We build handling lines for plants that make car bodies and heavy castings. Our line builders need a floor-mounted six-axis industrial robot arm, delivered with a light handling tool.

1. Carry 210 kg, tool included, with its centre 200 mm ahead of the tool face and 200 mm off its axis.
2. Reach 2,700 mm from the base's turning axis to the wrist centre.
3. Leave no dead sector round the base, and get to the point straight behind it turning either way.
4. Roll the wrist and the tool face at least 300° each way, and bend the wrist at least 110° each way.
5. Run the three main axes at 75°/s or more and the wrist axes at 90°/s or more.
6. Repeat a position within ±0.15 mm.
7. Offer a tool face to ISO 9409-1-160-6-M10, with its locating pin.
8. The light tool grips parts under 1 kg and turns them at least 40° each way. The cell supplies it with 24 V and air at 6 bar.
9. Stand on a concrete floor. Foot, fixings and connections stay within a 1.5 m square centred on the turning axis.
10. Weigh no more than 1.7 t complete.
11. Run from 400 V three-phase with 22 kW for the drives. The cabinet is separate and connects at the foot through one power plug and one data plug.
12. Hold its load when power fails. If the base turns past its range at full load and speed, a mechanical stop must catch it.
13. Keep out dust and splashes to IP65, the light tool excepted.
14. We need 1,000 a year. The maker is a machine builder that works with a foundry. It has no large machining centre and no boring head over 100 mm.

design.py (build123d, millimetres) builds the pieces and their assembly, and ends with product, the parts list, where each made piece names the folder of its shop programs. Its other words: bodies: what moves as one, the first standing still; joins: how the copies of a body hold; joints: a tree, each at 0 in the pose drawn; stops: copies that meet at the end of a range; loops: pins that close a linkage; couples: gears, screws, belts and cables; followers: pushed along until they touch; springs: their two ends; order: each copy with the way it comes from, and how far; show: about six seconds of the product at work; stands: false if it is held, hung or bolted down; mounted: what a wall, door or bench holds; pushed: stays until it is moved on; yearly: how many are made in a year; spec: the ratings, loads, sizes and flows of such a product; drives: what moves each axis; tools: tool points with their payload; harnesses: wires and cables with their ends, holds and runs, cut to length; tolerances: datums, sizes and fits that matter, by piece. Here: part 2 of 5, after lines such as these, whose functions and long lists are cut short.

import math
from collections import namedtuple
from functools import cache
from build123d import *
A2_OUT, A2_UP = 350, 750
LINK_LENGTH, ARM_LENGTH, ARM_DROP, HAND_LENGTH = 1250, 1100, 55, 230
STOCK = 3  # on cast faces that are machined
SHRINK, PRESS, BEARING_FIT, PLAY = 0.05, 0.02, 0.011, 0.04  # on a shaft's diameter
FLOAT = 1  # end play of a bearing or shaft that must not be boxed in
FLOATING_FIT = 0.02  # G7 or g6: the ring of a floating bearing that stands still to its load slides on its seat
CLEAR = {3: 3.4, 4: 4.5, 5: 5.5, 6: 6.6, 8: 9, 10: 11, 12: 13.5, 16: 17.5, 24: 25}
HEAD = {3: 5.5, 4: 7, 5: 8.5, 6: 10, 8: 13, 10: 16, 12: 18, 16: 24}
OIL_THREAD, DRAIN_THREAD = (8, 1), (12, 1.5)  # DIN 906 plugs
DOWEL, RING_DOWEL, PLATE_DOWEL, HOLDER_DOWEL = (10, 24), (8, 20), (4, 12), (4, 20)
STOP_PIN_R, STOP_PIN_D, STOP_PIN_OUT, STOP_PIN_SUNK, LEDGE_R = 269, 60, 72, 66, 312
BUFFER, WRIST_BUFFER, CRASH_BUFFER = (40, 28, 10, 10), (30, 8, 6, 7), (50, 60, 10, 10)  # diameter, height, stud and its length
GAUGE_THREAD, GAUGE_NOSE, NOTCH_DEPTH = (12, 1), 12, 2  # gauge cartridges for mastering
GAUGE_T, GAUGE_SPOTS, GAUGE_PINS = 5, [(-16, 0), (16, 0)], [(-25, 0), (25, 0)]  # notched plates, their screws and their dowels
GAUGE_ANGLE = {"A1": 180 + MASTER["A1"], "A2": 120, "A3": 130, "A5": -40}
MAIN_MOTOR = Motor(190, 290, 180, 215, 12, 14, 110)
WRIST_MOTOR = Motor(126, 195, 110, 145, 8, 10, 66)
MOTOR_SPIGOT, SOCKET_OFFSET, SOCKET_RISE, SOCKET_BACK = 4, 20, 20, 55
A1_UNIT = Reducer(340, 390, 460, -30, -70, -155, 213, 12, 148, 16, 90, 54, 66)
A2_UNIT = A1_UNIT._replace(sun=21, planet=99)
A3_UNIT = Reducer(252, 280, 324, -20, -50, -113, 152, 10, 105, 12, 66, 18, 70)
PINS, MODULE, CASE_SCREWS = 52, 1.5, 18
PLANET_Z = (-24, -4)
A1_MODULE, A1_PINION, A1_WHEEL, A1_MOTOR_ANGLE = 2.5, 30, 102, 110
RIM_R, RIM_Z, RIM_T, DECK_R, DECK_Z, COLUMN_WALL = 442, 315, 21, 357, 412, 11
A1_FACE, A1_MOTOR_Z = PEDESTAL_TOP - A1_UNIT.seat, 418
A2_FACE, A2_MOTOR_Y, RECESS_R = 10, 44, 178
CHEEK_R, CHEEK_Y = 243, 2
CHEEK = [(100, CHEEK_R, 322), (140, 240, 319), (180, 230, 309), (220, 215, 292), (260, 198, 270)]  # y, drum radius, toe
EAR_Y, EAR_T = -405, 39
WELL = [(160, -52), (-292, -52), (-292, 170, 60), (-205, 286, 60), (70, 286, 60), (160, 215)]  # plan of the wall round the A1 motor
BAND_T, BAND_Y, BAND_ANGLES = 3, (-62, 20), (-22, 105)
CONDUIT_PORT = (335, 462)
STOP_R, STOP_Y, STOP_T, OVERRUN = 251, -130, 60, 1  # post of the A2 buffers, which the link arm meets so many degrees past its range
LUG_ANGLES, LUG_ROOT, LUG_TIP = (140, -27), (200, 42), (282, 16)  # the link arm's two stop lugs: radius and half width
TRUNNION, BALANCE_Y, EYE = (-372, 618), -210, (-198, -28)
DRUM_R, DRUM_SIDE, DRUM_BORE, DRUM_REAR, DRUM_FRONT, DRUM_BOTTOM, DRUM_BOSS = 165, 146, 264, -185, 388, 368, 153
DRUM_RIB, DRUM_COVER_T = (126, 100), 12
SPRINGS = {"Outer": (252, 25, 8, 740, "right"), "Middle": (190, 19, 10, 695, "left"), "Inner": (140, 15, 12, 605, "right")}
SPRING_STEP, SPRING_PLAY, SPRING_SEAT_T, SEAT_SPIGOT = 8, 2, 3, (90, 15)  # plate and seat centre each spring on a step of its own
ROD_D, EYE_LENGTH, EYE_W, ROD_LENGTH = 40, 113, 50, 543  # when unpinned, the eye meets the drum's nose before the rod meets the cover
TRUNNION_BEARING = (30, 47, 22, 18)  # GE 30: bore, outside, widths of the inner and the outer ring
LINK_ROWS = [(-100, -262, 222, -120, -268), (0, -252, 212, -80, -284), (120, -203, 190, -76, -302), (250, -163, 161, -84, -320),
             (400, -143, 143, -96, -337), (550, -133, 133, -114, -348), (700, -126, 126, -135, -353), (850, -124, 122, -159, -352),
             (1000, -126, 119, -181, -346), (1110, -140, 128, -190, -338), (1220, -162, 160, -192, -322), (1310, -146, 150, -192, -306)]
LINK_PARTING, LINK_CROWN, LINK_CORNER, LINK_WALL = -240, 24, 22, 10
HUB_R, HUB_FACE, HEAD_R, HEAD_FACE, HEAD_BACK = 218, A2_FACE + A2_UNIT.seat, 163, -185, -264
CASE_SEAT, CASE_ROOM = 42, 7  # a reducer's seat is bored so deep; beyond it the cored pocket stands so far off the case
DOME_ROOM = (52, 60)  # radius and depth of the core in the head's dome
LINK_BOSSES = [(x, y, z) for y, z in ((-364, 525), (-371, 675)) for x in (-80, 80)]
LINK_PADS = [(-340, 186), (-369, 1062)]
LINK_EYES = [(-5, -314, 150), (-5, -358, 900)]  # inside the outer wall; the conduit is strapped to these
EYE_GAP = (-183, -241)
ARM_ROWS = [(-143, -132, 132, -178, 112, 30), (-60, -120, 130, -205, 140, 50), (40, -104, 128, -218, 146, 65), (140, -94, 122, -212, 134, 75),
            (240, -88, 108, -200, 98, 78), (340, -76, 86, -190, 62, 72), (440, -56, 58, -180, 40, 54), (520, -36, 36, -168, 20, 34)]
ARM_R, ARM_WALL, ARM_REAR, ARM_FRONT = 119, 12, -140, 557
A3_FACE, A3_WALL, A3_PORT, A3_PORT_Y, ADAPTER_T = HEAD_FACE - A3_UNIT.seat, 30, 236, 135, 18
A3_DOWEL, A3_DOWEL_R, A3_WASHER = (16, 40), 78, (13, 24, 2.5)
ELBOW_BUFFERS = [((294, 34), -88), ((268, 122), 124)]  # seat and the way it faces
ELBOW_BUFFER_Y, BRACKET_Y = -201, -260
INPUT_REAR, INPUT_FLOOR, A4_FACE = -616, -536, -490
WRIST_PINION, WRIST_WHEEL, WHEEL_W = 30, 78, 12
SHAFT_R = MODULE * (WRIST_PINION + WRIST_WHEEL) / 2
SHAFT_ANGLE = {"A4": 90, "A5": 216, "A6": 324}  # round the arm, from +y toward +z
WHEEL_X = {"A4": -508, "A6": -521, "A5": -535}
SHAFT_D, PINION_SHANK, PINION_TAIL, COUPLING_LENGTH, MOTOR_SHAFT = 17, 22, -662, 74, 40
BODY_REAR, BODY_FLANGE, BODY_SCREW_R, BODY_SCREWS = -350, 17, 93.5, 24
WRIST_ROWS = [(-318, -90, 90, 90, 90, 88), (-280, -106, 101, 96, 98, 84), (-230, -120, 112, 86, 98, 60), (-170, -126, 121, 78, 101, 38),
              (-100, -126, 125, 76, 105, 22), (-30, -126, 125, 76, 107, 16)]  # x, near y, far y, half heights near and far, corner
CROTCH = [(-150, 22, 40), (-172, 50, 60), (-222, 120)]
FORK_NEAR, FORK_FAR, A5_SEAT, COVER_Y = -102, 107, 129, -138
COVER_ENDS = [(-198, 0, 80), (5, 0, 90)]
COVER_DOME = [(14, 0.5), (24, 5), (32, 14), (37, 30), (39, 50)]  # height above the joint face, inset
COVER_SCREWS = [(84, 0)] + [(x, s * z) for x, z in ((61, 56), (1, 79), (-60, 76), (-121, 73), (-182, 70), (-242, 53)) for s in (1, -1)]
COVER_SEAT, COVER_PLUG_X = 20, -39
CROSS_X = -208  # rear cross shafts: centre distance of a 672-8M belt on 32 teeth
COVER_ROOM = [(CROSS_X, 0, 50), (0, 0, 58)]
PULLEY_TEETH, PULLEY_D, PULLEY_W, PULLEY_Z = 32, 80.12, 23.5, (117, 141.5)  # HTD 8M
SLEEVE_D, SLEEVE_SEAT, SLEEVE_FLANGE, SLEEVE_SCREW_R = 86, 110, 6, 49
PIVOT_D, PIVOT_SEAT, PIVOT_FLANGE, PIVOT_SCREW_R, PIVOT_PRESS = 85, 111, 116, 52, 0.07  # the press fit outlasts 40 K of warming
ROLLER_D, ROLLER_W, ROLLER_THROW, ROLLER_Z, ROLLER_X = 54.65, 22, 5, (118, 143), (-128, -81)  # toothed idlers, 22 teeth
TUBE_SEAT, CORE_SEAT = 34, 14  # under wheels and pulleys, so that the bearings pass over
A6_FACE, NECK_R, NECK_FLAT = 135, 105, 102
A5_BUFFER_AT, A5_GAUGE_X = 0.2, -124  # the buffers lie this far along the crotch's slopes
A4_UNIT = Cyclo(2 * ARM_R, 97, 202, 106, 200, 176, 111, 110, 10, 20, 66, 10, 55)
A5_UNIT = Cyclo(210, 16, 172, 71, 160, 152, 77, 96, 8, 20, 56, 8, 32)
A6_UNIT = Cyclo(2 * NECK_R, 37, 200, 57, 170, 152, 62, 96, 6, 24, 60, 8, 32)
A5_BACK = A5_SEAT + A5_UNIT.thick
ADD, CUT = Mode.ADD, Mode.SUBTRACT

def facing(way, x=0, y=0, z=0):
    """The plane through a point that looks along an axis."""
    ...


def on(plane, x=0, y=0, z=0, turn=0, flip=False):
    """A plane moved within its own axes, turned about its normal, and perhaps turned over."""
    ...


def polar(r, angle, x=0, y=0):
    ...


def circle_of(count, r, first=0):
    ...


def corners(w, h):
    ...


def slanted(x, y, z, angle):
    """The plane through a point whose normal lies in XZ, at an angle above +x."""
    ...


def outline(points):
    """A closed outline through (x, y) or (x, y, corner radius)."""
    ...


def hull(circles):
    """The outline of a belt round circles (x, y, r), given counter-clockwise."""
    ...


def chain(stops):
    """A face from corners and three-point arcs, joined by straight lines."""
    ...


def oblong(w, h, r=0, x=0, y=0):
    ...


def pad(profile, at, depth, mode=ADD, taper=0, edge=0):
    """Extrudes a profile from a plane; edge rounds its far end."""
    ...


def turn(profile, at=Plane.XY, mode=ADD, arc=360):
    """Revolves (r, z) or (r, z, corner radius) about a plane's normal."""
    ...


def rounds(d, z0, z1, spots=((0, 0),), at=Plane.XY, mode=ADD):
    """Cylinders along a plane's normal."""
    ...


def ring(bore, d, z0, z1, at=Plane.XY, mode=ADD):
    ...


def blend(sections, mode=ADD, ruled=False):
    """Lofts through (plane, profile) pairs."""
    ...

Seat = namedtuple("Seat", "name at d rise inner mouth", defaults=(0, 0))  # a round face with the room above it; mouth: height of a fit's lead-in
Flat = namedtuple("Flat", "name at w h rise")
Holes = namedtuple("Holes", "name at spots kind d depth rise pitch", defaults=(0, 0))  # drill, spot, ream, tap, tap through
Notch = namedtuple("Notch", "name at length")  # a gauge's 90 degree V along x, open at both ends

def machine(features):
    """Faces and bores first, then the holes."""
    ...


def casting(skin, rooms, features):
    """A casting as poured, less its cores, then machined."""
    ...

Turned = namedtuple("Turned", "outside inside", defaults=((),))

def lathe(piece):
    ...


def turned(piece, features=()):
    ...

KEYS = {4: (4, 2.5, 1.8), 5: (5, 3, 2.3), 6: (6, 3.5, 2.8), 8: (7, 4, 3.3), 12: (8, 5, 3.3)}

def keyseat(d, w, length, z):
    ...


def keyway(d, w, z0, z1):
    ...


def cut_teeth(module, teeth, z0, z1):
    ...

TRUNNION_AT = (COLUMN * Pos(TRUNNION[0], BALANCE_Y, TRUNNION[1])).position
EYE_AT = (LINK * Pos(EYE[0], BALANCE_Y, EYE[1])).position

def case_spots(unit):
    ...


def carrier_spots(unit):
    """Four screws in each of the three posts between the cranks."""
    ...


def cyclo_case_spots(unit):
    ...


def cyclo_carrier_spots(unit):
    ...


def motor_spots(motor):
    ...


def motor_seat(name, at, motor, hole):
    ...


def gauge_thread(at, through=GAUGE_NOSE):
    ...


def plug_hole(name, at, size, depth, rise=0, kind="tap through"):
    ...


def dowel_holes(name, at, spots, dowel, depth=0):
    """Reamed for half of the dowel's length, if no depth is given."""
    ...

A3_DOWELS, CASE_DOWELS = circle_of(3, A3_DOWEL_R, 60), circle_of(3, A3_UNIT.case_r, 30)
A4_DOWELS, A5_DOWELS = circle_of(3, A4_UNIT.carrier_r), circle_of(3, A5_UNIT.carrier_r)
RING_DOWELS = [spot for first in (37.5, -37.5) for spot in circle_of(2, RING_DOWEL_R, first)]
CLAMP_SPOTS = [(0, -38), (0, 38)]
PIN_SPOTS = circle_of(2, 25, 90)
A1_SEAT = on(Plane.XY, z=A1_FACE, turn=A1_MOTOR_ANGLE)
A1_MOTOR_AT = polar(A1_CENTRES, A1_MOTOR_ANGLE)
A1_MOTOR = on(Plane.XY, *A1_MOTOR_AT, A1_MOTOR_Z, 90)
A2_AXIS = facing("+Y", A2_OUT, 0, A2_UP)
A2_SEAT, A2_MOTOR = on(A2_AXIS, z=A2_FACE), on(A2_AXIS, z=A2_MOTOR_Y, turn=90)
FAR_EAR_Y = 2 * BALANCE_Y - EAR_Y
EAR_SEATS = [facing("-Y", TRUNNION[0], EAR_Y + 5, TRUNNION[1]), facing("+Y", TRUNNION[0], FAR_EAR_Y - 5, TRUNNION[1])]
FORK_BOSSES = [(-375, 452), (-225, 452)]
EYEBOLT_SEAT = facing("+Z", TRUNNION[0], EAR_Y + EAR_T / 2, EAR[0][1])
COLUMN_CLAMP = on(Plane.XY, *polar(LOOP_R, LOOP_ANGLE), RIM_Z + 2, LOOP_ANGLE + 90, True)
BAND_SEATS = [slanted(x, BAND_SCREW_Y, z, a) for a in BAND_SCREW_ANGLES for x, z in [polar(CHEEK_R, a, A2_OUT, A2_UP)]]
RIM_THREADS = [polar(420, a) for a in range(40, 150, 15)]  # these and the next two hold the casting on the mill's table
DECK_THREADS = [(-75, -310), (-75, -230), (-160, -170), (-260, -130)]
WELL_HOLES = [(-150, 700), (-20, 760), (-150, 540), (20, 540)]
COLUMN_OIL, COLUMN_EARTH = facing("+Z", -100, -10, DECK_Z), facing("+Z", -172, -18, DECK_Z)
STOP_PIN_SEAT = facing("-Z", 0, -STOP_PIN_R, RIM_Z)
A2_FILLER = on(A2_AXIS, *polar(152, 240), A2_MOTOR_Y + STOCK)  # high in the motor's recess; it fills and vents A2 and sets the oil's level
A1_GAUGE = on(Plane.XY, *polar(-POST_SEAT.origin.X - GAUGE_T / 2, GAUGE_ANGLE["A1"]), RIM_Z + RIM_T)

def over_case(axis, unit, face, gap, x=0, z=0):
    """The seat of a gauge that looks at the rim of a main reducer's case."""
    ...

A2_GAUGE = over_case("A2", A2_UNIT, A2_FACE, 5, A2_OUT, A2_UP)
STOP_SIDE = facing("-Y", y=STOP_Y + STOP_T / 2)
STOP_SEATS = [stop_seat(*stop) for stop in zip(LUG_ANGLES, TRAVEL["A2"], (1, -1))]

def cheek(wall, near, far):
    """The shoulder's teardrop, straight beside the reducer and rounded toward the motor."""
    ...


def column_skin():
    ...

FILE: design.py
@cache
def column_rooms():
    roof = DECK_Z - COLUMN_WALL
    with BuildPart() as underside:
        turn([(184, 290), (DECK_R - 9, 290), (DECK_R - COLUMN_WALL, roof, 12), (184, roof, 12)])
        rounds(120, 322, DECK_Z, [A1_MOTOR_AT], mode=CUT)
        rounds(36, -40, 0, motor_spots(MAIN_MOTOR), A1_MOTOR, CUT)
        pad(oblong(44, 104, 10), on(COLUMN_CLAMP, z=2), -100, CUT)
        pad(hull([(0, -STOP_PIN_R, 58), (0, -170, 42)]), Plane.XY.offset(RIM_Z), 100, CUT)
        rounds(STOP_PIN_D - 2 * STOCK, -STOP_PIN_SUNK - STOCK, 10, at=STOP_PIN_SEAT)
        pad(oblong(44, 28, 12, y=-200), Plane.XY.offset(RIM_Z - 10), 80, edge=8)
        pad(oblong(84, 150, 40, -234, 50), Plane.XY.offset(roof - 20), 60)
    with BuildPart() as gear_room:
        turn([(0, 290), (160, 290), (160, A1_FACE - STOCK), (134, A1_FACE - STOCK), (134, 371, 4), (26, 371), (26, 396), (0, 396)])
        rounds(90, 334, 440, [A1_MOTOR_AT])
        pad(hull([(*polar(104, a), 22) for a in (-66, -42)]), Plane.XY.offset(360), 42, edge=10)  # thins the root of the stop post
    with BuildPart() as hollow:
        cheek(COLUMN_WALL, CHEEK_Y + 18, CHEEK[-1][0] - COLUMN_WALL)
        pad(oblong(900, 900), Plane.XY.offset(DECK_Z + 2), -200, CUT)
        rounds(2 * (RECESS_R + COLUMN_WALL), 0, 300, at=A2_AXIS, mode=CUT)
        pad(oblong(110, 100, x=A2_OUT, y=25), Plane.XY.offset(A2_UP), CHEEK_R, CUT)  # a rib feeds the hub from its riser
        floor = A2_MOTOR_Y + STOCK
        turn([(0, -10), (22, -10), (22, floor - 9), (45, floor - 9), (45, floor), (RECESS_R, floor, 8), (RECESS_R, 310), (0, 310)], A2_AXIS)
        pad(oblong(150, 130, 40), facing("+X", 70, 150, A2_UP), 130)
        pad(oblong(150, 100, 40), facing("+X", 70, 115, 478), 60)
        rounds(72, -60, 10, [CONDUIT_PORT], facing("-Y"))
    return underside.part, gear_room.part, hollow.part


A1_UNDER, A2_UNDER = on(A1_SEAT, flip=True), on(A2_SEAT, flip=True)
COLUMN_CUTS = [Seat("A1 lip", on(A1_UNDER, z=8), 372, STOCK, 310),
               Seat("A1 carrier seat H7", A1_UNDER, A1_UNIT.carrier, 8, 260, 8),
               Seat("centre bearing face", facing("-Z", z=374), 90, STOCK, 30),
               Seat("centre bearing seat G7", facing("-Z", z=390 + FLOAT), 62 + FLOATING_FIT, 16 + FLOAT, 22, 16 + FLOAT),
               Seat("stop pin seat H7", on(STOP_PIN_SEAT, z=-STOP_PIN_SUNK), STOP_PIN_D, STOP_PIN_SUNK, 22, STOP_PIN_SUNK),
               Flat("clamp pad", COLUMN_CLAMP, 60, 112, 2),
               Holes("clamp screws", COLUMN_CLAMP, CLAMP_SPOTS, "tap", 8, 18),
               Flat("gate", facing("-Z", 0, RIM_R + 8, RIM_Z + RIM_T + 1), 146, 24, RIM_T + 1),
               Flat("A1 motor face", A1_MOTOR, 196, 196, STOCK),
               *motor_seat("A1", A1_MOTOR, MAIN_MOTOR, 80),
               Seat("A2 carrier seat H7", A2_UNDER, A2_UNIT.carrier, 8, 20, 8),
               Seat("A2 seal seat H7", on(A2_UNDER, z=-25), 52, 25, 12, 25),
               Seat("A2 motor face", A2_MOTOR, 270, STOCK, 70),
               *motor_seat("A2", A2_MOTOR, MAIN_MOTOR, 80),
               *[Seat("trunnion pin seat", at, 66, 5) for at in EAR_SEATS],
               *[Seat("A2 screw seat", on(A2_AXIS, *spot, A2_MOTOR_Y), 30, STOCK) for spot in carrier_spots(A2_UNIT)]]
COLUMN_HOLD = [Holes("rim threads", Plane.XY.offset(RIM_Z + RIM_T), RIM_THREADS, "tap through", 8, RIM_T),
               Holes("deck threads", Plane.XY.offset(DECK_Z), DECK_THREADS, "tap through", 8, COLUMN_WALL),
               Holes("fixture holes", facing("-Y", y=WELL[0][1]), WELL_HOLES, "drill", 7, 14),
               Holes("fixture holes", facing("+Y", y=WELL[-2][1]), [(x, -z) for x, z in WELL_HOLES], "drill", 7, 14)]
COLUMN_JIG = [Holes("trunnion bores, in line", EAR_SEATS[0], [(0, 0)], "ream", 40, FAR_EAR_Y - EAR_Y, 5),
              *[Holes("trunnion screws", at, PIN_SPOTS, "tap", 5, 12) for at in EAR_SEATS],
              Holes("fork pocket threads", facing("-Y", y=EAR_Y - 5), FORK_BOSSES, "tap", 20, 25),
              Holes("A1 carrier screws", A1_UNDER, carrier_spots(A1_UNIT), "tap", 16, 30),
              Holes("A2 carrier screws", A2_UNDER, carrier_spots(A2_UNIT), "drill", CLEAR[16], 38),
              plug_hole("oil hole", COLUMN_OIL, OIL_THREAD, 12, 0, "tap"), Holes("oil way", COLUMN_OIL, [(0, 0)], "drill", 6, 44),
              plug_hole("A2 filler", A2_FILLER, DRAIN_THREAD, 12, 0, "tap"), Holes("A2 oil way", A2_FILLER, [(0, 0)], "drill", 8, 40),
              Holes("earth bond", COLUMN_EARTH, [(0, 0)], "tap", 6, 14),
              Holes("eyebolt", EYEBOLT_SEAT, [(0, 0)], "tap", 20, 33),
              gauge_thread(A1_GAUGE, RIM_T), gauge_thread(A2_GAUGE),
              *[Holes("buffer", at, [(0, 0)], "tap", 10, 12) for at in STOP_SEATS],
              *[Holes("band screw", at, [(0, 0)], "tap", 6, 12) for at in BAND_SEATS]]


def make_column():
    return casting(column_skin(), column_rooms(), COLUMN_CUTS + COLUMN_HOLD + COLUMN_JIG)


STOP_PIN = Turned([-STOP_PIN_SUNK, STOP_PIN_D + SHRINK, STOP_PIN_OUT])  # hangs under the column and throws the rocker over


def make_stop_pin():
    return turned(STOP_PIN)


def make_shoulder_band():
    with BuildPart() as band:
        turn([(CHEEK_R, BAND_Y[0]), (CHEEK_R + BAND_T, BAND_Y[0]), (CHEEK_R + BAND_T, BAND_Y[1]), (CHEEK_R, BAND_Y[1])],
             on(A2_AXIS, turn=-BAND_ANGLES[1]), arc=BAND_ANGLES[1] - BAND_ANGLES[0])
        machine([Holes("screw hole", at, [(0, 0)], "drill", CLEAR[6], 1, 5) for at in BAND_SEATS])
    return band.part


# ======================================================================== link arm
HUB, HEAD_AXIS = facing("+Y"), facing("+Y", z=LINK_LENGTH)
EYE_SEAT = facing("-Y", EYE[0], -268, EYE[1])
LINK_OIL = [facing("-Y", 0, -186, -10), facing("-Y", -95, HEAD_BACK + 1, LINK_LENGTH), facing("-Y", 0, HEAD_BACK + 1, LINK_LENGTH + 95)]
# Each gear room's drain is its lowest point: that of A2 with the link arm upright, that of A3 with it level
LINK_DRAINS = [facing("-Z", 0, -142, -HUB_R), facing("+X", HEAD_R + 2, -244, LINK_LENGTH)]
LINK_EARTH = facing("-Z", 70, -283, 70)  # inside the foot


def link_section(z, rear, front, inner, outer, wall=0):
    """A box with round corners and a crowned outer face; its sides are drafted from the parting."""
    rear, front, inner, outer, r = rear + wall, front - wall, inner - wall, outer + wall, LINK_CORNER - wall
    a, b = (abs(y - LINK_PARTING) * math.tan(math.radians(1.5)) for y in (inner, outer))
    return Plane.XY.offset(z), outline([(front, LINK_PARTING), (front - a, inner, r), (rear + a, inner, r), (rear, LINK_PARTING), (rear + b, outer, r),
                                        ((rear + front) / 2, outer - LINK_CROWN, (front - rear) ** 2 / LINK_CROWN / 6), (front - b, outer, r)])


def link_hub(mode=ADD, grow=0):
    turn([(0, HUB_FACE + STOCK), (232 + grow, HUB_FACE + STOCK), (232 + grow, -84, 20), (HUB_R + grow, -104, 20), (HUB_R + grow, -160 - grow, 8),
          (110, -188 - grow, 300), (0, -188 - grow)], HUB, mode)


@cache
def link_beam():
    skirt = [(-300, 60), (-262, 60), (-247, -84, 52), (-146, -84, 48), (-104, 28, 45), (70, 44, 300), (240, -28), (240, -140), (-300, -140)]
    channel = [(-152, 1250), (-118, 1112, 30), (40, 1122, 60), (58, 1290, 30), (200, 1262), (200, 1400), (-152, 1400)]
    with BuildPart() as beam:
        blend([link_section(*row) for row in LINK_ROWS])
        pad(outline(skirt), facing("-Y"), 400, CUT)
        pad(outline([(-300, 128), (-110, 70, 20), (-110, -140), (-300, -140)]), facing("-Y"), -EYE_GAP[1], CUT)  # room for the rod
        pad(outline([(-300, 90), (-201, 90), (-180, 126), (-300, 200)]), STOP_SIDE, STOP_T, CUT)  # room for the buffer
        pad(outline(channel), facing("-Y", y=HEAD_BACK + 1), 150, CUT)
        pad(outline([(-370, 1030), (-270, 1170, 160), (-270, 1400), (-370, 1400)]), facing("+X", -200), 110, CUT)  # the rear wall runs out into the head's rim
    return beam.part


@cache
def link_skin():
    with BuildPart() as link:
        link_hub()
        rounds(76, 3 + CRASH_BUFFER[0] / 2 - STOP_Y, -EYE_GAP[0], [EYE], facing("-Y"))
        lug = outline([(LUG_ROOT[0], -LUG_ROOT[1]), (LUG_TIP[0], -LUG_TIP[1], LUG_TIP[1]), (*LUG_TIP, LUG_TIP[1]), LUG_ROOT])
        for angle in LUG_ANGLES:
            pad(lug, on(facing("-Y", y=STOP_Y + CRASH_BUFFER[0] / 2), turn=angle), CRASH_BUFFER[0], edge=4)
        add(link_beam())
        turn([(0, HEAD_FACE + STOCK), (HEAD_R, HEAD_FACE + STOCK), (HEAD_R, -230, 100), (HEAD_R - 4, -274, 5), (HEAD_R - 16, -274, 4), (HEAD_R - 20, HEAD_BACK, 4),
              (66, HEAD_BACK, 14), (62, -322, 10), (0, -330)], HEAD_AXIS)
        pad(outline([(-45, 148), (45, 148), (0, 192, 14)]), facing("-Y", y=-200, z=LINK_LENGTH), 40, edge=5)
        for x, y, z in LINK_BOSSES:
            turn([(0, -25), (19, -25), (15, 0, 2), (0, 0)], facing("-Y", x, y, z))
        for y, z in LINK_PADS:
            pad(oblong(166, 50, 12), facing("-Y", 0, y + 26, z), 28, taper=6)
    return link.part


@cache
def link_rooms():
    rows = [*LINK_ROWS[:-2], (1150, -134, 122, -191, -333)]
    corners_left_solid = [(-300, 142), (-98, 80), (-98, -20), (160, -20), (160, 150), (300, 150), (300, -140), (-300, -140)]
    with BuildPart() as hollow:
        blend([link_section(*row, LINK_WALL) for row in rows])
        pad(outline(corners_left_solid), facing("-Y"), 400, CUT)
        link_hub(CUT, 3)
        pad(oblong(100, 110, 20, -180, 140), STOP_SIDE.offset(-3 * LINK_WALL), STOP_T + 4 * LINK_WALL, CUT)  # solid behind the rear lug
        rounds(2 * HEAD_R + 2, HEAD_BACK - 1, -150, at=HEAD_AXIS, mode=CUT)
        pad(oblong(26, 50, 10, y=12), LINK_EARTH, -24, CUT)
        for eye in LINK_EYES:
            ring(32, 50, -6, 6, facing("+X", *eye), CUT)
    pockets = []
    for at, unit in ((on(HUB, z=HUB_FACE), A2_UNIT), (on(HEAD_AXIS, z=HEAD_FACE), A3_UNIT)):
        r, floor = unit.body / 2, unit.end - unit.seat - 5
        with BuildPart() as pocket:
            turn([(0, floor), (r + CASE_ROOM, floor, 3), (r + CASE_ROOM, 4 - CASE_SEAT), (r - STOCK, 14 - CASE_SEAT), (r - STOCK, 30), (0, 30)], at)
            if unit is A3_UNIT:  # the head's dome is hollow
                turn([(0, floor - DOME_ROOM[1]), (DOME_ROOM[0] - 3, floor - DOME_ROOM[1], 10), (DOME_ROOM[0], floor), (0, floor)], at)
        pockets.append(pocket.part)
    return hollow.part, *pockets


def case_seat(name, at, unit):
    return [Seat(f"{name} reducer face", at, unit.flange + 10, STOCK, unit.body - 20),
            Seat(f"{name} reducer seat H7", on(at, z=-CASE_SEAT), unit.body, CASE_SEAT, unit.body - 40, CASE_SEAT),
            Holes(f"{name} reducer screws", at, case_spots(unit), "tap", unit.case_screw, 23)]


LINK_PAD_SEATS = [facing("-Y", 0, y, z) for y, z in LINK_PADS]
PAD_SPOTS = [(-62, 0), (30, 0), (62, 0)]
LINK_CUTS = [*case_seat("A2", on(HUB, z=HUB_FACE), A2_UNIT), *case_seat("A3", on(HEAD_AXIS, z=HEAD_FACE), A3_UNIT),
             dowel_holes("A3 case dowels", on(HEAD_AXIS, z=HEAD_FACE), CASE_DOWELS, DOWEL),
             Seat("eye pin head seat", EYE_SEAT, 66, 30),
             Holes("eye pin screws", EYE_SEAT, PIN_SPOTS, "tap", 5, 12),
             *[Flat("clip pad", at, 176, 60, 2) for at in LINK_PAD_SEATS],
             *[Holes("clip threads", at, PAD_SPOTS, "tap", 8, 12) for at in LINK_PAD_SEATS]]
LINK_HOLD = [plug_hole("oil hole", at, OIL_THREAD, deep, 3) for at, deep in zip(LINK_OIL, (38, 12, 12))]
LINK_JIG = [Holes("eye pin bores, in line", EYE_SEAT, [(0, 0)], "ream", 35, 101), Holes("earth bond", LINK_EARTH, [(0, 0)], "tap", 6, 14),
            *[plug_hole("oil drain", at, DRAIN_THREAD, 18, 4) for at in LINK_DRAINS]]


def make_link_arm():
    return casting(link_skin(), link_rooms(), LINK_CUTS + LINK_HOLD + LINK_JIG)


# ======================================================================== arm
A3_AXIS, TUBE = facing("+Y"), facing("+X", z=-ARM_DROP)
A3_SEAT, A3_ADAPTER = on(A3_AXIS, z=A3_FACE), on(A3_AXIS, z=A3_PORT_Y)
A3_MOTOR = on(A3_ADAPTER, z=ADAPTER_T, turn=180)
ADAPTER_SPOTS = circle_of(8, 128, 22.5)
SHAFT_LINES = {axis: on(TUBE, *polar(SHAFT_R, a)) for axis, a in SHAFT_ANGLE.items()}
WRIST_MOTORS = {axis: on(line, z=ARM_REAR, turn=180 * (axis == "A4"), flip=True) for axis, line in SHAFT_LINES.items()}
ELBOW_SEATS = [slanted(x, ELBOW_BUFFER_Y, z, a) for (x, z), a in ELBOW_BUFFERS]
ARM_CLAMP = on(facing("-Y", 286, BRACKET_Y, 80), turn=18)
ARM_TOP_PAD = on(facing("+Z", 40, 10, 154), turn=115)
ARM_EARTH = facing("-X", ARM_REAR, 100, 70)
ARM_CLIP_PADS = [on(facing("+Z", 350, 0, 70), turn=20), on(facing("+Y", 350, 0, -ARM_DROP).rotated((25, 0, 0)), z=ARM_R + 10, turn=-27)]
A3_GAUGE = over_case("A3", A3_UNIT, A3_FACE, 8)


def arm_section(x, near, far, bottom, top, r, wall=0):
    return facing("+X", x), oblong(far - near - 2 * wall, top - bottom - 2 * wall, r - wall, (near + far) / 2, (top + bottom) / 2)


@cache
def arm_skin():
    (low, low_way), (high, high_way) = ELBOW_BUFFERS
    bracket = [(*polar(24, low_way - 90, *low), 4), (*polar(24, low_way + 90, *low), 4), (314, 92, 60),
               (*polar(24, high_way - 90, *high), 4), (*polar(24, high_way + 90, *high), 4)]
    with BuildPart() as arm:
        rounds(2 * ARM_R, 60, ARM_FRONT + STOCK, at=TUBE)
        pad(outline([(40, -83), (440, -120.5), (440, -140), (40, -140)]), Plane.XY.offset(-200), 300, CUT)  # the flat toward the link arm
        blend([arm_section(*row) for row in ARM_ROWS])
        turn([(0, A3_FACE - 8), (HEAD_R - 2, A3_FACE - 8), (HEAD_R, -84, 8), (120, -40), (0, -40)], A3_AXIS)
        turn([(0, 60), (140, 60), (138, A3_PORT_Y + STOCK), (0, A3_PORT_Y + STOCK)], A3_AXIS)
        pad(oblong(500, 500), facing("-X", ARM_REAR - STOCK), 50, CUT)
        pad(outline(bracket), facing("-Y", y=-170), -170 - BRACKET_Y + 2)
        blend([(facing("-Y", y=-20), oblong(90, 70, 14, 262, 60)), (facing("-Y", y=-175), oblong(36, 56, 8, 285, 78))])
        pad(outline([(-10, -190), (50, -280, 18), (110, -236, 90), (220, -190)]), facing("-Y", y=20), 75, edge=8)  # lifting lug
        pad(oblong(56, 50, 8, 150, -172), facing("-Y", y=-30), 66, edge=4)
        pad(oblong(44, 110, 10), ARM_TOP_PAD, -22)
        pad(oblong(72, 28, 8, x=24), A3_GAUGE, -GAUGE_NOSE)
        pad(oblong(28, 28, 8, x=46), A3_GAUGE, -30)
        for boss in ARM_CLIP_PADS:
            rounds(30, -30, 0, at=boss)
    return arm.part


@cache
def arm_rooms():
    rows = [(ARM_REAR + 30, -117, 131, -188, 122, 38), *ARM_ROWS[1:7]]
    with BuildPart() as hollow:
        turn([(0, 90), (ARM_R - ARM_WALL, 90, 30), (ARM_R - ARM_WALL, 490), (103, 510), (103, 516), (96, 522), (96, 600), (0, 600)], TUBE)
        pad(outline([(80, -76), (440, -109), (440, -140), (80, -140)]), Plane.XY.offset(-200), 300, CUT)
        blend([arm_section(*row, ARM_WALL) for row in rows])
        rounds(280, A3_PORT_Y - 30, 170, at=A3_AXIS, mode=CUT)
        rounds(A3_PORT - 2 * STOCK, A3_FACE + A3_WALL + 2, 170, at=A3_AXIS)
        rounds(44, -170, 0, at=A3_AXIS)
        for line in SHAFT_LINES.values():
            rounds(44, ARM_REAR - 30, -30, at=line)
    return (hollow.part,)


A3_UNDER, ARM_NOSE = on(A3_SEAT, flip=True), on(TUBE, z=ARM_FRONT)
ARM_CUTS = [Seat("A3 lip", on(A3_UNDER, z=5), 2 * HEAD_R + 10, STOCK, 20),
            Seat("A3 carrier seat H7", A3_UNDER, A3_UNIT.carrier, 5, 20, 5),
            Seat("A3 seal seat H7", on(A3_UNDER, z=-25), 52, 25, 12, 25),
            Holes("A3 carrier screws", A3_UNDER, carrier_spots(A3_UNIT), "drill", CLEAR[12], A3_WALL + 3),
            Flat("clamp pad", ARM_CLAMP, 90, 150, 2),
            Holes("clamp screws", ARM_CLAMP, CLAMP_SPOTS, "tap", 8, 16),
            Seat("adapter face", A3_ADAPTER, 284, STOCK, 220),
            Seat("adapter seat H7", on(A3_ADAPTER, z=-30), A3_PORT, 30, 196, 30),
            Holes("adapter screws", A3_ADAPTER, ADAPTER_SPOTS, "tap", 8, 19),
            Holes("A3 screw seats", on(A3_SEAT, z=A3_WALL + 2), carrier_spots(A3_UNIT), "spot", A3_WASHER[1] + 1, 2, 236),
            Seat("wrist face", ARM_NOSE, 2 * ARM_R + 8, STOCK, 180),
            Seat("wrist seat H7", on(ARM_NOSE, z=-40), 198, 40, 158, 40),
            Holes("wrist screws", ARM_NOSE, cyclo_case_spots(A4_UNIT), "tap", 10, 23),
            Flat("motor face", facing("-X", ARM_REAR, -5, -33), 296, 310, STOCK),
            *[f for axis, at in WRIST_MOTORS.items() for f in motor_seat(axis, at, WRIST_MOTOR, 20)]]
TIE_ROD_SPOTS = [polar(67, s * 28 - a) for a in SHAFT_ANGLE.values() for s in (-1, 1)]  # under the motors; they hold the casting on end
ARM_HOLD = [*[Holes("tie rod holes", on(TUBE, z=ARM_REAR, flip=True), TIE_ROD_SPOTS, "drill", d, depth, STOCK) for d, depth in ((20, 11), (7, 32))],
            Holes("knock-out holes of the dowels", A3_UNDER, A3_DOWELS, "drill", 7, A3_WALL + 3, 8)]
ARM_JIG = [*[Holes("buffer", at, [(0, 0)], "tap", 10, 14) for at in ELBOW_SEATS],
           dowel_holes("A3 dowels", A3_UNDER, A3_DOWELS, A3_DOWEL),
           Holes("earth bond", ARM_EARTH, [(0, 0)], "tap", 6, 14), gauge_thread(A3_GAUGE),
           Holes("clamp screws", ARM_TOP_PAD, CLAMP_SPOTS, "tap through", 8, 28),
           *[Holes("clip thread", at, [(0, 0)], "tap", 8, 11) for at in ARM_CLIP_PADS]]


def make_arm():
    return casting(arm_skin(), arm_rooms(), ARM_CUTS + ARM_HOLD + ARM_JIG)


# ======================================================================== wrist castings
A4_AXIS, A5_AXIS = facing("+X"), facing("+Y")
COVER = facing("-Y", y=COVER_Y)
SLEEVE_SPOTS, PIVOT_SPOTS = circle_of(4, SLEEVE_SCREW_R), circle_of(6, PIVOT_SCREW_R, 30)
# The three bearing sleeves of the wrist body; each z runs outward from the apex of its mitre gears.
INPUT_LINE, REAR_LINE, FRONT_LINE = on(facing("-X", CROSS_X), turn=180), facing("-Y", CROSS_X), facing("-Y")
# Each tensioner meshes with the inside of its belt; half a turn about its screw would push the span out by twice the throw.
ROLLER_SPOTS = [(x, (PULLEY_D - ROLLER_D) / 2 + ROLLER_THROW) for x in ROLLER_X]
ROLLER_SEAT, BODY_OIL = on(FRONT_LINE, z=ROLLER_Z[0]), facing("+Y", CROSS_X, 115)
A4_GAUGES = [on(facing(side, -304).offset(105), turn=90) for side in ("-Y", "+Y")]  # seats of the zero plates
BODY_CLIP = on(facing("+Y", -230, 116), turn=80)
A5_ZERO = on(A5_AXIS, turn=GAUGE_ANGLE["A5"])
A5_GAUGE = on(A5_ZERO, A5_GAUGE_X, z=FORK_FAR + GAUGE_NOSE)
CROTCH_SLOPE = Vector(*CROTCH[2]) - Vector(*CROTCH[1][:2])
A5_STOPS = [slanted(x, 0, s * z, s * (Vector(1, 0).get_angle(CROTCH_SLOPE) - 90)) for s in (1, -1)
            for x, z, _ in [Vector(*CROTCH[1][:2]) + CROTCH_SLOPE * A5_BUFFER_AT]]


def cover_outline(inset=0):
    return hull([(x, z, r - inset) for x, z, r in COVER_ENDS])


def wrist_section(x, near, far, near_h, far_h, r):
    return facing("+X", x), outline([(far, far_h, r), (near, near_h, r), (near, -near_h, r), (far, -far_h, r)])


@cache
def wrist_body_skin():
    shoulder = BODY_REAR + BODY_FLANGE
    gap = [(120, -130), (120, 130), (CROTCH[-1][0], 130), *CROTCH[::-1], *[(x, -z, *r) for x, z, *r in CROTCH], (CROTCH[-1][0], -130)]
    with BuildPart() as body:
        blend([wrist_section(*row) for row in WRIST_ROWS])
        turn([(0, BODY_REAR - STOCK), (104, BODY_REAR - STOCK), (104, shoulder, 2), (87, shoulder, 2), (87, shoulder + 8, 2), (99, shoulder + 18, 12),
              (95, -250), (0, -250)], A4_AXIS)
        pad(outline(gap), facing("-Y", y=FORK_FAR), FORK_FAR - FORK_NEAR, CUT)
        pad(cover_outline(), facing("-Y", y=FORK_NEAR), FORK_NEAR - COVER_Y + STOCK)
        pad(outline([(10, 80), (10, 89), (48, 89, 4), (60, 69)]), facing("-Y", y=FORK_NEAR), 24)  # lug on the near cheek
        turn([(0, FORK_FAR), (112, FORK_FAR), (111, A5_SEAT + STOCK, 6), (0, A5_SEAT + STOCK)], A5_AXIS)
        for seat in A4_GAUGES:
            pad(oblong(68, 28, 6), on(seat, z=2), -27)
        rounds(26, -12, 2, at=BODY_CLIP)
    return body.part


@cache
def wrist_body_rooms():
    with BuildPart() as gear_room:
        pad(hull([(CROSS_X, 0, 56), (0, 0, 66)]), facing("-Y", y=-SLEEVE_SEAT - STOCK), 50)
        turn([(0, -92), (46, -92, 20), (46, 72), (39, 78), (39, 120), (0, 120)], REAR_LINE)
        turn([(0, 0), (45, 0), (45, 72), (39, 78), (39, SLEEVE_SEAT + STOCK), (52, SLEEVE_SEAT + STOCK), (52, 170), (0, 170)], INPUT_LINE)
        rounds(78, 90, 120, at=FRONT_LINE)
        rounds(22, -10, 2, ROLLER_SPOTS, ROLLER_SEAT, CUT)
    with BuildPart() as eye:
        rounds(A5_UNIT.nose - 2 * STOCK, 90, 150, at=A5_AXIS)
    return gear_room.part, eye.part


def sleeve_seat(name, line, rise, length=38):
    seat = on(line, z=SLEEVE_SEAT)
    return [Seat(f"{name} sleeve face", seat, 110, rise, 60),
            Seat(f"{name} sleeve bore H7", on(seat, z=-length), SLEEVE_D, length, 45, length),
            Holes(f"{name} sleeve screws", seat, SLEEVE_SPOTS, "tap", 5, 12)]


PIVOT_FACE, PIVOT_WEB = on(FRONT_LINE, z=PIVOT_SEAT), PIVOT_SEAT + FORK_NEAR
BODY_BACK, A5_FACE = facing("-X", BODY_REAR), on(A5_AXIS, z=A5_SEAT)

WRIST_BODY_CUTS = [Flat("cover face", on(COVER, -92), 384, 190, STOCK),
                   Holes("cover screws", COVER, COVER_SCREWS, "tap", 8, 19),
                   *sleeve_seat("rear", REAR_LINE, STOCK),
                   Seat("pivot sleeve face", PIVOT_FACE, PIVOT_FLANGE + 2, STOCK, 60),
                   Seat("pivot sleeve bore H7", on(PIVOT_FACE, z=-PIVOT_WEB - 1), SLEEVE_D, PIVOT_WEB + 1, 45, PIVOT_WEB + 1),
                   Holes("pivot sleeve screws", PIVOT_FACE, PIVOT_SPOTS, "tap through", 6, PIVOT_WEB),
                   Holes("tensioner seats", on(ROLLER_SEAT, z=2), ROLLER_SPOTS, "spot", 25, 2),
                   Holes("tensioner screws", ROLLER_SEAT, ROLLER_SPOTS, "tap through", 8, ROLLER_Z[0] + FORK_NEAR),
                   plug_hole("oil hole", BODY_OIL, OIL_THREAD, 24, 3),
                   *[f for seat in A4_GAUGES for f in (Flat("gauge pad", seat, 76, 36, 2), Holes("gauge screws", seat, GAUGE_SPOTS, "tap", 5, 10))],
                   *[dowel_holes("gauge dowels", seat, GAUGE_PINS, PLATE_DOWEL, PLATE_DOWEL[1] - GAUGE_T) for seat in A4_GAUGES],
                   Holes("clip seat", on(BODY_CLIP, z=2), [(0, 0)], "spot", 20, 2), Holes("clip thread", BODY_CLIP, [(0, 0)], "tap", 8, 11),
                   Holes("gauge seat", on(A5_GAUGE, z=6), [(0, 0)], "spot", 20, 6, 3), gauge_thread(A5_GAUGE),
                   Seat("A5 reducer face", A5_FACE, 230, STOCK, 150),
                   Seat("A5 reducer seat H7", on(A5_FACE, z=-23), A5_UNIT.nose, 23, 132, 23),
                   Holes("A5 reducer screws", A5_FACE, cyclo_case_spots(A5_UNIT), "tap through", 8, A5_SEAT - FORK_FAR),
                   Seat("back", BODY_BACK, 216, STOCK, 90),
                   Seat("pilot H7", on(BODY_BACK, z=-5), 150, 5, 90, 5),
                   *sleeve_seat("input", INPUT_LINE, 28),
                   dowel_holes("ring dowels", BODY_BACK, RING_DOWELS, RING_DOWEL, RING_DOWEL[1] / 2 + 1),
                   Holes("ring screws", BODY_BACK, circle_of(BODY_SCREWS, BODY_SCREW_R), "tap through", 6, BODY_FLANGE)]
WRIST_BODY_JIG = [Holes("buffer", at, [(0, 0)], "tap", WRIST_BUFFER[2], 9) for at in A5_STOPS]


def make_wrist_body():
    return casting(wrist_body_skin(), wrist_body_rooms(), WRIST_BODY_CUTS + WRIST_BODY_JIG)


@cache
def wrist_cover_skin():
    with BuildPart() as cover:
        blend([(Plane.XY.offset(-2), cover_outline()), (Plane.XY.offset(COVER_DOME[0][0]), cover_outline(COVER_DOME[0][1]))], ruled=True)
        blend([(Plane.XY.offset(z), cover_outline(inset)) for z, inset in COVER_DOME])
    return cover.part


@cache
def wrist_cover_rooms():
    with BuildPart() as room:
        pad(hull(COVER_ROOM), Plane.XY.offset(-20), 49, edge=4)
    return (room.part,)


COVER_TOP = Plane.XY.offset(COVER_DOME[-1][0])
WRIST_COVER_CUTS = [Flat("joint face", facing("-Z", -92), 384, 190, 2),
                    Holes("screw holes", facing("-Z"), COVER_SCREWS, "drill", CLEAR[8], COVER_SEAT + 2),
                    Holes("screw seats", COVER_TOP, COVER_SCREWS, "spot", 19, COVER_DOME[-1][0] - COVER_SEAT),
                    Holes("plug seat", COVER_TOP, [(COVER_PLUG_X, 0)], "spot", 32, 3),
                    Holes("belt gauge port", on(COVER_TOP, z=-3), [(COVER_PLUG_X, 0)], "tap through", 20, 7, 0, 1.5)]


def make_wrist_cover():
    return casting(wrist_cover_skin(), wrist_cover_rooms(), WRIST_COVER_CUTS)


SWING_NEAR, SWING_FAR = FORK_NEAR + 2, FORK_FAR - 2
A6_LINE = facing("+X")
NECK_PAD = on(facing("-Y", 120, -101), turn=90)


@cache
def swing_housing_skin():
    with BuildPart() as housing:
        turn([(0, SWING_NEAR - 2), (91, SWING_NEAR - 2), (97, -40, 100), (111, 40, 200), (112, SWING_FAR + 2), (0, SWING_FAR + 2)], A5_AXIS)
        turn([(0, 0), (86, 0), (97, 98, 100), (NECK_R, A6_FACE - 6), (NECK_R, A6_FACE + STOCK), (0, A6_FACE + STOCK)], A6_LINE)
        for side in ("+Z", "-Z"):  # flats toward the A5 buffers
            pad(oblong(50, 70), facing(side, A6_FACE - 15).offset(NECK_FLAT), 10, CUT)
        pad(oblong(76, 40), on(NECK_PAD, z=2), 10, CUT)
        pad(outline([(A5_GAUGE_X - 10, -9, 4), (A5_GAUGE_X - 10, 9, 4), (-105, 14), polar(111, 180 - GAUGE_ANGLE["A5"])]), on(A5_ZERO, z=SWING_FAR + 2), -18)
    return housing.part


@cache
def swing_housing_rooms():
    with BuildPart() as room:
        turn([(0, -130), (47, -130), (47, -73, 2), (78, -73, 12), (92, 40, 14), (20, 40), (20, 71), (66, 71), (66, 75), (85, 75), (85, 130), (0, 130)], A5_AXIS)
        rounds(120, 58, 130, at=A6_LINE, mode=CUT)
        turn([(0, 0), (44, 0), (44, 72), (39, 78), (39, SLEEVE_SEAT + STOCK), (52, SLEEVE_SEAT + STOCK), (52, 170), (0, 170)], A6_LINE)
    return (room.part,)


SWING_SIDE, SWING_CARRIER, SWING_NOSE = facing("-Y", y=SWING_NEAR), on(A5_AXIS, z=A5_BACK - A5_UNIT.face), on(A6_LINE, z=A6_FACE)
A5_NOTCH, PIVOT_SEAL_Z = on(A5_ZERO, A5_GAUGE_X, z=SWING_FAR), -13 - FLOAT - 9
SWING_HOUSING_CUTS = [Seat("far side", on(A5_AXIS, z=SWING_FAR), 232, 2, 160),
                      Seat("room for the reducer", on(SWING_CARRIER, z=4), A5_UNIT.nose + 4, 34, 140),
                      Seat("A5 carrier seat H7", SWING_CARRIER, A5_UNIT.bore - 12, 7, 30, 4),
                      Holes("A5 carrier screws", SWING_CARRIER, cyclo_carrier_spots(A5_UNIT), "tap", 8, 20),
                      dowel_holes("A5 dowels", SWING_CARRIER, A5_DOWELS, DOWEL),
                      Seat("gauge lug", A5_NOTCH, 100, 2), Notch("A5 notch", on(A5_NOTCH, 13), 52),
                      Seat("near side", SWING_SIDE, 192, 2, 90),
                      Seat("support bearing seat M7", on(SWING_SIDE, z=-13), 110, 13, 70, 13),
                      Seat("seal seat H8", on(SWING_SIDE, z=PIVOT_SEAL_Z), 100, 9 + FLOAT, 60, 9 + FLOAT),
                      Flat("neck pad", NECK_PAD, 76, 40, 2), Holes("spot faces", NECK_PAD, GAUGE_SPOTS, "spot", 12, 1),
                      Seat("A6 reducer face", SWING_NOSE, 2 * NECK_R + 8, STOCK, 90),
                      Seat("A6 reducer pilot H7", on(SWING_NOSE, z=-6), A6_UNIT.spigot, 6, 90, 6),
                      *sleeve_seat("A6", A6_LINE, 20),
                      Holes("A6 reducer screws", SWING_NOSE, cyclo_case_spots(A6_UNIT), "tap", A6_UNIT.case_screw, 15)]
SWING_OIL = [facing("-Z", 0, 10, -105), Plane(Rot(-45, 0, 0) * facing("+Y", 121, 102).location)]  # of the A5 and the A6 gear room
SWING_HOUSING_JIG = [plug_hole("oil hole", SWING_OIL[0], OIL_THREAD, 19, 3),
                     plug_hole("oil hole", SWING_OIL[1], OIL_THREAD, 11, 3, "tap"), Holes("oil way", SWING_OIL[1], [(0, 0)], "drill", 6, 49)]


def make_swing_housing():
    return casting(swing_housing_skin(), swing_housing_rooms(), SWING_HOUSING_CUTS + SWING_HOUSING_JIG)


# ======================================================================== counterbalance
DRUM_AXIS = facing("+X")
DRUM_SPOTS = corners(2 * DRUM_RIB[0] - 4, 2 * DRUM_RIB[1] - 4)
DRUM_SIDES = [facing("-Y", y=-DRUM_BOSS), facing("+Y", y=DRUM_BOSS)]


def drum_outline(grow=0):
    """Round above and below, flatter at the sides, with a corner at each of the four ribs."""
    y, z = DRUM_RIB[0] + 6 + grow, DRUM_RIB[1] + 1 + grow / 2
    arcs = [[(y, -z), (DRUM_SIDE + grow, 0), (y, z)], [(y, z), (0, DRUM_R + grow), (-y, z)]]
    return chain([[Vector(s * u, s * v) for u, v in arc] for s in (1, -1) for arc in arcs])


@cache
def drum_skin():
    with BuildPart() as drum:
        pad(drum_outline(), on(DRUM_AXIS, z=DRUM_REAR - STOCK), DRUM_FRONT - DRUM_REAR + STOCK)
        pad(drum_outline(5), on(DRUM_AXIS, z=DRUM_FRONT - 12), 12)
        pad(drum_outline(7), on(DRUM_AXIS, z=-28), 56)
        rounds(23, DRUM_REAR - STOCK, DRUM_FRONT + 4, corners(2 * DRUM_RIB[0], 2 * DRUM_RIB[1]), DRUM_AXIS)
        pad(outline([(1, -17), (1, 14), (-33, 14)]), facing("-Y", DRUM_FRONT, 100, DRUM_R), 200, CUT)  # the link arm passes here as it crushes its buffer
        rounds(84, -DRUM_BOSS - 2, DRUM_BOSS + 2, at=facing("+Y"))
        turn([(0, DRUM_FRONT), (62, DRUM_FRONT), (58, DRUM_FRONT + 14, 4), (44, DRUM_FRONT + 14), (42, DRUM_FRONT + 30), (0, DRUM_FRONT + 30)], DRUM_AXIS)
        for y, z in corners(*DRUM_RIB):  # ribs from the rod's boss to the corners
            rib = Plane((DRUM_FRONT, 0, 0), x_dir=(1, 0, 0), z_dir=(0, -z, y))
            pad(outline([(0, 50), (11, 50), (2, 152), (0, 152)]), rib.offset(-4), 8)
    return drum.part


@cache
def drum_rooms():
    spigot, high = SEAT_SPIGOT
    with BuildPart() as room:
        turn([(0, DRUM_REAR - 40), (DRUM_BORE / 2, DRUM_REAR - 40), (DRUM_BORE / 2, DRUM_BOTTOM, 5), (spigot / 2, DRUM_BOTTOM),
              (spigot / 2 - 1, DRUM_BOTTOM - high), (21, DRUM_BOTTOM - high), (21, DRUM_FRONT + 60), (0, DRUM_FRONT + 60)], DRUM_AXIS)
        pad(hull([(0, z, DRUM_BORE / 2 + 1) for z in (-19, 19)]), on(DRUM_AXIS, z=DRUM_REAR - 20), DRUM_BOTTOM - DRUM_REAR + 6, edge=6)
    return (room.part,)


DRUM_BACK, DRUM_NOSE = facing("-X", DRUM_REAR), on(DRUM_AXIS, z=DRUM_FRONT + 30)
ROD_SEAT, ROD_GREASE = 58, facing("+Z", DRUM_FRONT + 20, 0, 43.5)  # the grease room lies between wiper and bush
DRUM_CUTS = [Seat("cover face", DRUM_BACK, 2 * DRUM_R + 20, STOCK, DRUM_BORE - 4),
             Holes("cover screws", DRUM_BACK, DRUM_SPOTS, "tap", 12, 26),
             *[Seat("trunnion face", at, 96, 2) for at in DRUM_SIDES],
             *[Seat("trunnion bearing seat M7", on(at, z=-wide), d, wide, 0, wide) for at in DRUM_SIDES for d, wide in [TRUNNION_BEARING[1::2]]],
             *[Seat("room for the inner ring", on(at, z=-25), 42, 25 - TRUNNION_BEARING[3]) for at in DRUM_SIDES],
             Seat("rod bush seat H7", on(DRUM_NOSE, z=-ROD_SEAT), 50, ROD_SEAT, 10, ROD_SEAT)]
# Two holes take the tie rods of the fixture and are then plugged; the drum breathes through a vent in its cover
DRUM_HOLD = [Holes("tie rod holes", facing("+X", DRUM_FRONT), [(0, s * (DRUM_BORE / 2 + 10)) for s in (-1, 1)], "drill", CLEAR[6], DRUM_FRONT - DRUM_BOTTOM + 18)]
DRUM_PLUGS = [on(DRUM_HOLD[0].at, *spot) for spot in DRUM_HOLD[0].spots]
DRUM_JIG = [Holes("grease nipple", ROD_GREASE, [(0, 0)], "tap", 6, 8, 1), Holes("grease way", ROD_GREASE, [(0, 0)], "drill", 3, 20),
            *[plug_hole("plug thread", at, OIL_THREAD, 12, 0, "tap") for at in DRUM_PLUGS]]


def make_drum():
    return casting(drum_skin(), drum_rooms(), DRUM_CUTS + DRUM_HOLD + DRUM_JIG)


DRUM_VENT = on(Plane.XY, 0, 80, DRUM_COVER_T)
DRUM_COVER_JIG = [plug_hole("vent thread", DRUM_VENT, DRAIN_THREAD, DRUM_COVER_T)]


def make_drum_cover():
    with BuildPart() as cover:
        pad(drum_outline(12), Plane.XY, DRUM_COVER_T)
        rounds(CLEAR[12], 0, DRUM_COVER_T, DRUM_SPOTS, mode=CUT)
        machine(DRUM_COVER_JIG)
    return cover.part


# ======================================================================== counterbalance, turned and milled pieces
PLATE_HUB, PLATE_WEB, PLATE_GRIP, ROD_THREAD = 44, 12, 32, (24, 2)
ROD_REAR = -EYE_LENGTH - ROD_LENGTH
ROD_THREADS = [(ROD_REAR - 58, ROD_REAR - 29), (-EYE_LENGTH + 5, -EYE_LENGTH + 36)]
PISTON_ROD = Turned([ROD_THREADS[0][0], 24, ROD_THREADS[0][1], 21, ROD_THREADS[0][1] + 5, 24, ROD_REAR, ROD_D - PLAY,
                     -EYE_LENGTH, 21, ROD_THREADS[1][0], 24, ROD_THREADS[1][1]])
SPRING_RISE = {name: k * SPRING_STEP for k, name in enumerate(SPRINGS)}


def spring_steps(z):
    """From the outer spring's face at z: where each step begins, and its diameter."""
    return [v for name, (outside, wire, *_) in SPRINGS.items() for v in (z + SPRING_RISE[name], outside - 2 * wire - SPRING_PLAY)]


SPRING_PLATE = Turned([-PLATE_HUB - PLATE_WEB, SPRINGS["Outer"][0], *spring_steps(-PLATE_HUB), -20, 64, 0], [-PLATE_HUB - PLATE_WEB, 56, -PLATE_GRIP, 24.2, 0])
SEAT_TOP = len(SPRINGS) * SPRING_STEP
SPRING_RING = Turned([-SPRING_SEAT_T, SPRINGS["Outer"][0], *spring_steps(0), SEAT_TOP], [-SPRING_SEAT_T, SEAT_SPIGOT[0] + FLOAT, SEAT_TOP])
SPRING_LENGTH = DRUM_BOTTOM - SPRING_SEAT_T - (EYE_AT - TRUNNION_AT).length - ROD_REAR + PLATE_HUB
FITTED = {name: SPRING_LENGTH - 2 * rise for name, rise in SPRING_RISE.items()}
BUSH_CLOSING = 0.05  # a bush's bore closes by up to this much as it is pressed in
ROD_BUSH = Turned([-ROD_SEAT, 50 + 4 * PRESS, -12], [-ROD_SEAT, ROD_D + BUSH_CLOSING, -12])
PIN_HEAD, SLIP = 8, 0.01
# The pins' shoulders hold the drum by its two bearings, 3 clear of each ear's cast face.
TRUNNION_Z = DRUM_BOSS - TRUNNION_BEARING[3] / 2 + EAR_SEATS[0].origin.Y - BALANCE_Y
TRUNNION_PIN = Turned([TRUNNION_Z - 10, TRUNNION_BEARING[0] - SLIP, TRUNNION_Z + (TRUNNION_BEARING[2] + FLOAT) / 2, 40 - PLAY, 0, 64, PIN_HEAD])
EYE_PIN = Turned([-100, 35 - SLIP, 0, 64, PIN_HEAD])


def sunk_screws(name, at, spots, m, through):
    """Clearance holes with counterbores for cap screws."""
    return [Holes(name, at, spots, "drill", CLEAR[m], through + 1), Holes(f"{name}, heads", at, spots, "spot", HEAD[m] + 1, m)]


PIN_CUTS = sunk_screws("retaining screws", Plane.XY.offset(PIN_HEAD), PIN_SPOTS, 5, PIN_HEAD)
EYE_Z = EYE_SEAT.origin.Y - BALANCE_Y
EYE_PIN_JIG = [Holes("grease nipple", Plane.XY.offset(PIN_HEAD), [(0, 0)], "tap", 6, 8),
               Holes("grease way", Plane.XY.offset(PIN_HEAD), [(0, 0)], "drill", 5, PIN_HEAD - EYE_Z + 2),
               Holes("cross hole", facing("+Y", 0, 17.5, EYE_Z), [(0, 0)], "drill", 2, 17)]
EYE_OUTLINE = [(-EYE_LENGTH, -24), (-52, -24, 24), (-22, -40, 30), (40, -40, 40), (40, 40, 40), (-22, 40, 30), (-52, 24, 24), (-EYE_LENGTH, 24)]
ROD_EYE_CUTS = [Seat("bearing seat N6", Plane.XY.offset(-EYE_W / 2 - 1), 42, EYE_W + 1, 0, EYE_W + 1),
                Holes("rod thread", facing("-X", -EYE_LENGTH), [(0, 0)], "tap", ROD_THREAD[0], 40, 0, ROD_THREAD[1])]


def make_piston_rod():
    return turned(PISTON_ROD)


def make_spring_plate():
    return turned(SPRING_PLATE)


def make_rod_bush():
    return turned(ROD_BUSH)


def make_spring_seat():
    return turned(SPRING_RING)


def make_trunnion_pin():
    return turned(TRUNNION_PIN, PIN_CUTS)


def make_eye_pin():
    return turned(EYE_PIN, PIN_CUTS + EYE_PIN_JIG)


def plate(points, z0, z1, features):
    with BuildPart() as part:
        pad(outline(points), Plane.XY.offset(z0), z1 - z0)
        machine(features)
    return part.part


def make_rod_eye():
    return plate(EYE_OUTLINE, -EYE_W / 2, EYE_W / 2, ROD_EYE_CUTS)


def tube(bore, d, length):
    with BuildPart() as part:
        ring(bore, d, 0, length)
    return part.part


def coil_spring(name):
    outside, wire, *_ = SPRINGS[name]
    return tube(outside - 2 * wire, outside, FITTED[name])


# ======================================================================== gears and shafts
Gear = namedtuple("Gear", "blank module teeth z0 z1 keyseats keyway holes", defaults=((), 0, ()))


def tip_d(module, teeth):
    return module * (teeth + 2)


def gear(g):
    with BuildPart() as part:
        lathe(g.blank)
        machine([*g.keyseats, *g.holes])
        if g.keyway:
            keyway(g.blank.inside[1], g.keyway, *g.blank.inside[::2])
        cut_teeth(g.module, g.teeth, g.z0, g.z1)
    return part.part


TAIL_D, TAIL_LENGTH, TAIL_KEY, SEAL_D = 24, 50, (8, 36), 35  # a pinion's tail sits in its motor's hollow shaft
SUN_Z = (PLANET_Z[0] - 1, PLANET_Z[1] + 1)
A2_MOTOR_Z, A3_MOTOR_Z = A2_MOTOR_Y - A2_FACE, A3_PORT_Y + ADAPTER_T - A3_FACE


def motor_pinion(module, teeth, z, shank, motor_z):
    tail = motor_z - MOTOR_SPIGOT
    blank = Turned([z[0], tip_d(module, teeth), z[1], *shank, tail, TAIL_D + PRESS, tail + TAIL_LENGTH])
    return Gear(blank, module, teeth, *z, [keyseat(TAIL_D, *TAIL_KEY, tail + TAIL_LENGTH / 2)])


def wheel(module, teeth, z0, width, bore, key):
    return Gear(Turned([z0, tip_d(module, teeth), z0 + width], [z0, bore, z0 + width]), module, teeth, z0, z0 + width, keyway=key)


def key_top(bore, key, z):
    return facing("+X", bore / 2 - KEYS[key][1] + KEYS[key][0], 0, z)


def set_screw_hole(bore, key, d, z):
    """An M4 thread from a hub's outside down to its key."""
    return Holes("set screw", facing("+X", d / 2, 0, z), [(0, 0)], "tap through", 4, d / 2 - key_top(bore, key, z).origin.X)


A1_PINION_GEAR = motor_pinion(A1_MODULE, A1_PINION, (-78, -50), [SEAL_D], 0)
A2_PINION_GEAR = motor_pinion(MODULE, A2_UNIT.sun, SUN_Z, [26, 12, SEAL_D], A2_MOTOR_Z)
A3_PINION_GEAR = motor_pinion(MODULE, A3_UNIT.sun, SUN_Z, [22, 16, SEAL_D, 32, 27], A3_MOTOR_Z)
CENTRE_WHEEL = wheel(A1_MODULE, A1_WHEEL, 22, 24, 40, 8)
CENTRE_BEARINGS = (-46, 54)
CENTRE_SHAFT = Gear(Turned([-46, 30, -30, 38, SUN_Z[0], tip_d(MODULE, A1_UNIT.sun), SUN_Z[1], 50, 22, 40 + SHRINK, 46, 36, 54, 30, 70]),
                    MODULE, A1_UNIT.sun, *SUN_Z, [keyseat(40, 8, 20, 34)])
A5_HUB_D, A5_HUB = 29, 12
WRIST_WHEELS = {"A4": wheel(MODULE, WRIST_WHEEL, 0, WHEEL_W, A4_UNIT.sleeve, 6), "A6": wheel(MODULE, WRIST_WHEEL, 0, WHEEL_W, TUBE_SEAT, 6),
                "A5": Gear(Turned([-A5_HUB, A5_HUB_D, 0, tip_d(MODULE, WRIST_WHEEL), WHEEL_W], [-A5_HUB, CORE_SEAT, WHEEL_W]), MODULE, WRIST_WHEEL, 0, WHEEL_W,
                           keyway=5, holes=[set_screw_hole(CORE_SEAT, 5, A5_HUB_D, -A5_HUB / 2)])}
SHAFT_KEY = (5, 28)
# Each wrist pinion runs in needles behind its teeth and in a ball bearing 68 further back: 700 and 270 N at the motor's 9 N m, 27,000 hours.
WRIST_PINIONS = {axis: Gear(Turned([PINION_TAIL, SHAFT_D + BEARING_FIT, INPUT_REAR + 7, PINION_SHANK, x, tip_d(MODULE, WRIST_PINION), x + WHEEL_W]),
                            MODULE, WRIST_PINION, x, x + WHEEL_W, [keyseat(SHAFT_D, *SHAFT_KEY, PINION_TAIL + 18)]) for axis, x in WHEEL_X.items()}


def make_a1_pinion():
    return gear(A1_PINION_GEAR)


def make_a2_pinion():
    return gear(A2_PINION_GEAR)


def make_a3_pinion():
    return gear(A3_PINION_GEAR)


def make_a4_pinion():
    return gear(WRIST_PINIONS["A4"])


def make_a5_pinion():
    return gear(WRIST_PINIONS["A5"])


def make_a6_pinion():
    return gear(WRIST_PINIONS["A6"])


def make_centre_wheel():
    return gear(CENTRE_WHEEL)


def make_centre_shaft():
    return gear(CENTRE_SHAFT)


def make_a4_wheel():
    return gear(WRIST_WHEELS["A4"])


def make_a5_wheel():
    return gear(WRIST_WHEELS["A5"])


def make_a6_wheel():
    return gear(WRIST_WHEELS["A6"])


# The three drive shafts run through the arm between keyed sleeve couplings; z is the arm's x.
# The rear coupling goes on its motor warm, and shrinks tight. The drive shaft slides in it on its key, with 2 of end play, so that no length error reaches the bearings.
SHAFT_ENDS = (ARM_REAR + MOTOR_SHAFT + 2, ARM_LENGTH + PINION_TAIL - 2)
SHAFT_GRIP = COUPLING_LENGTH / 2 - 1
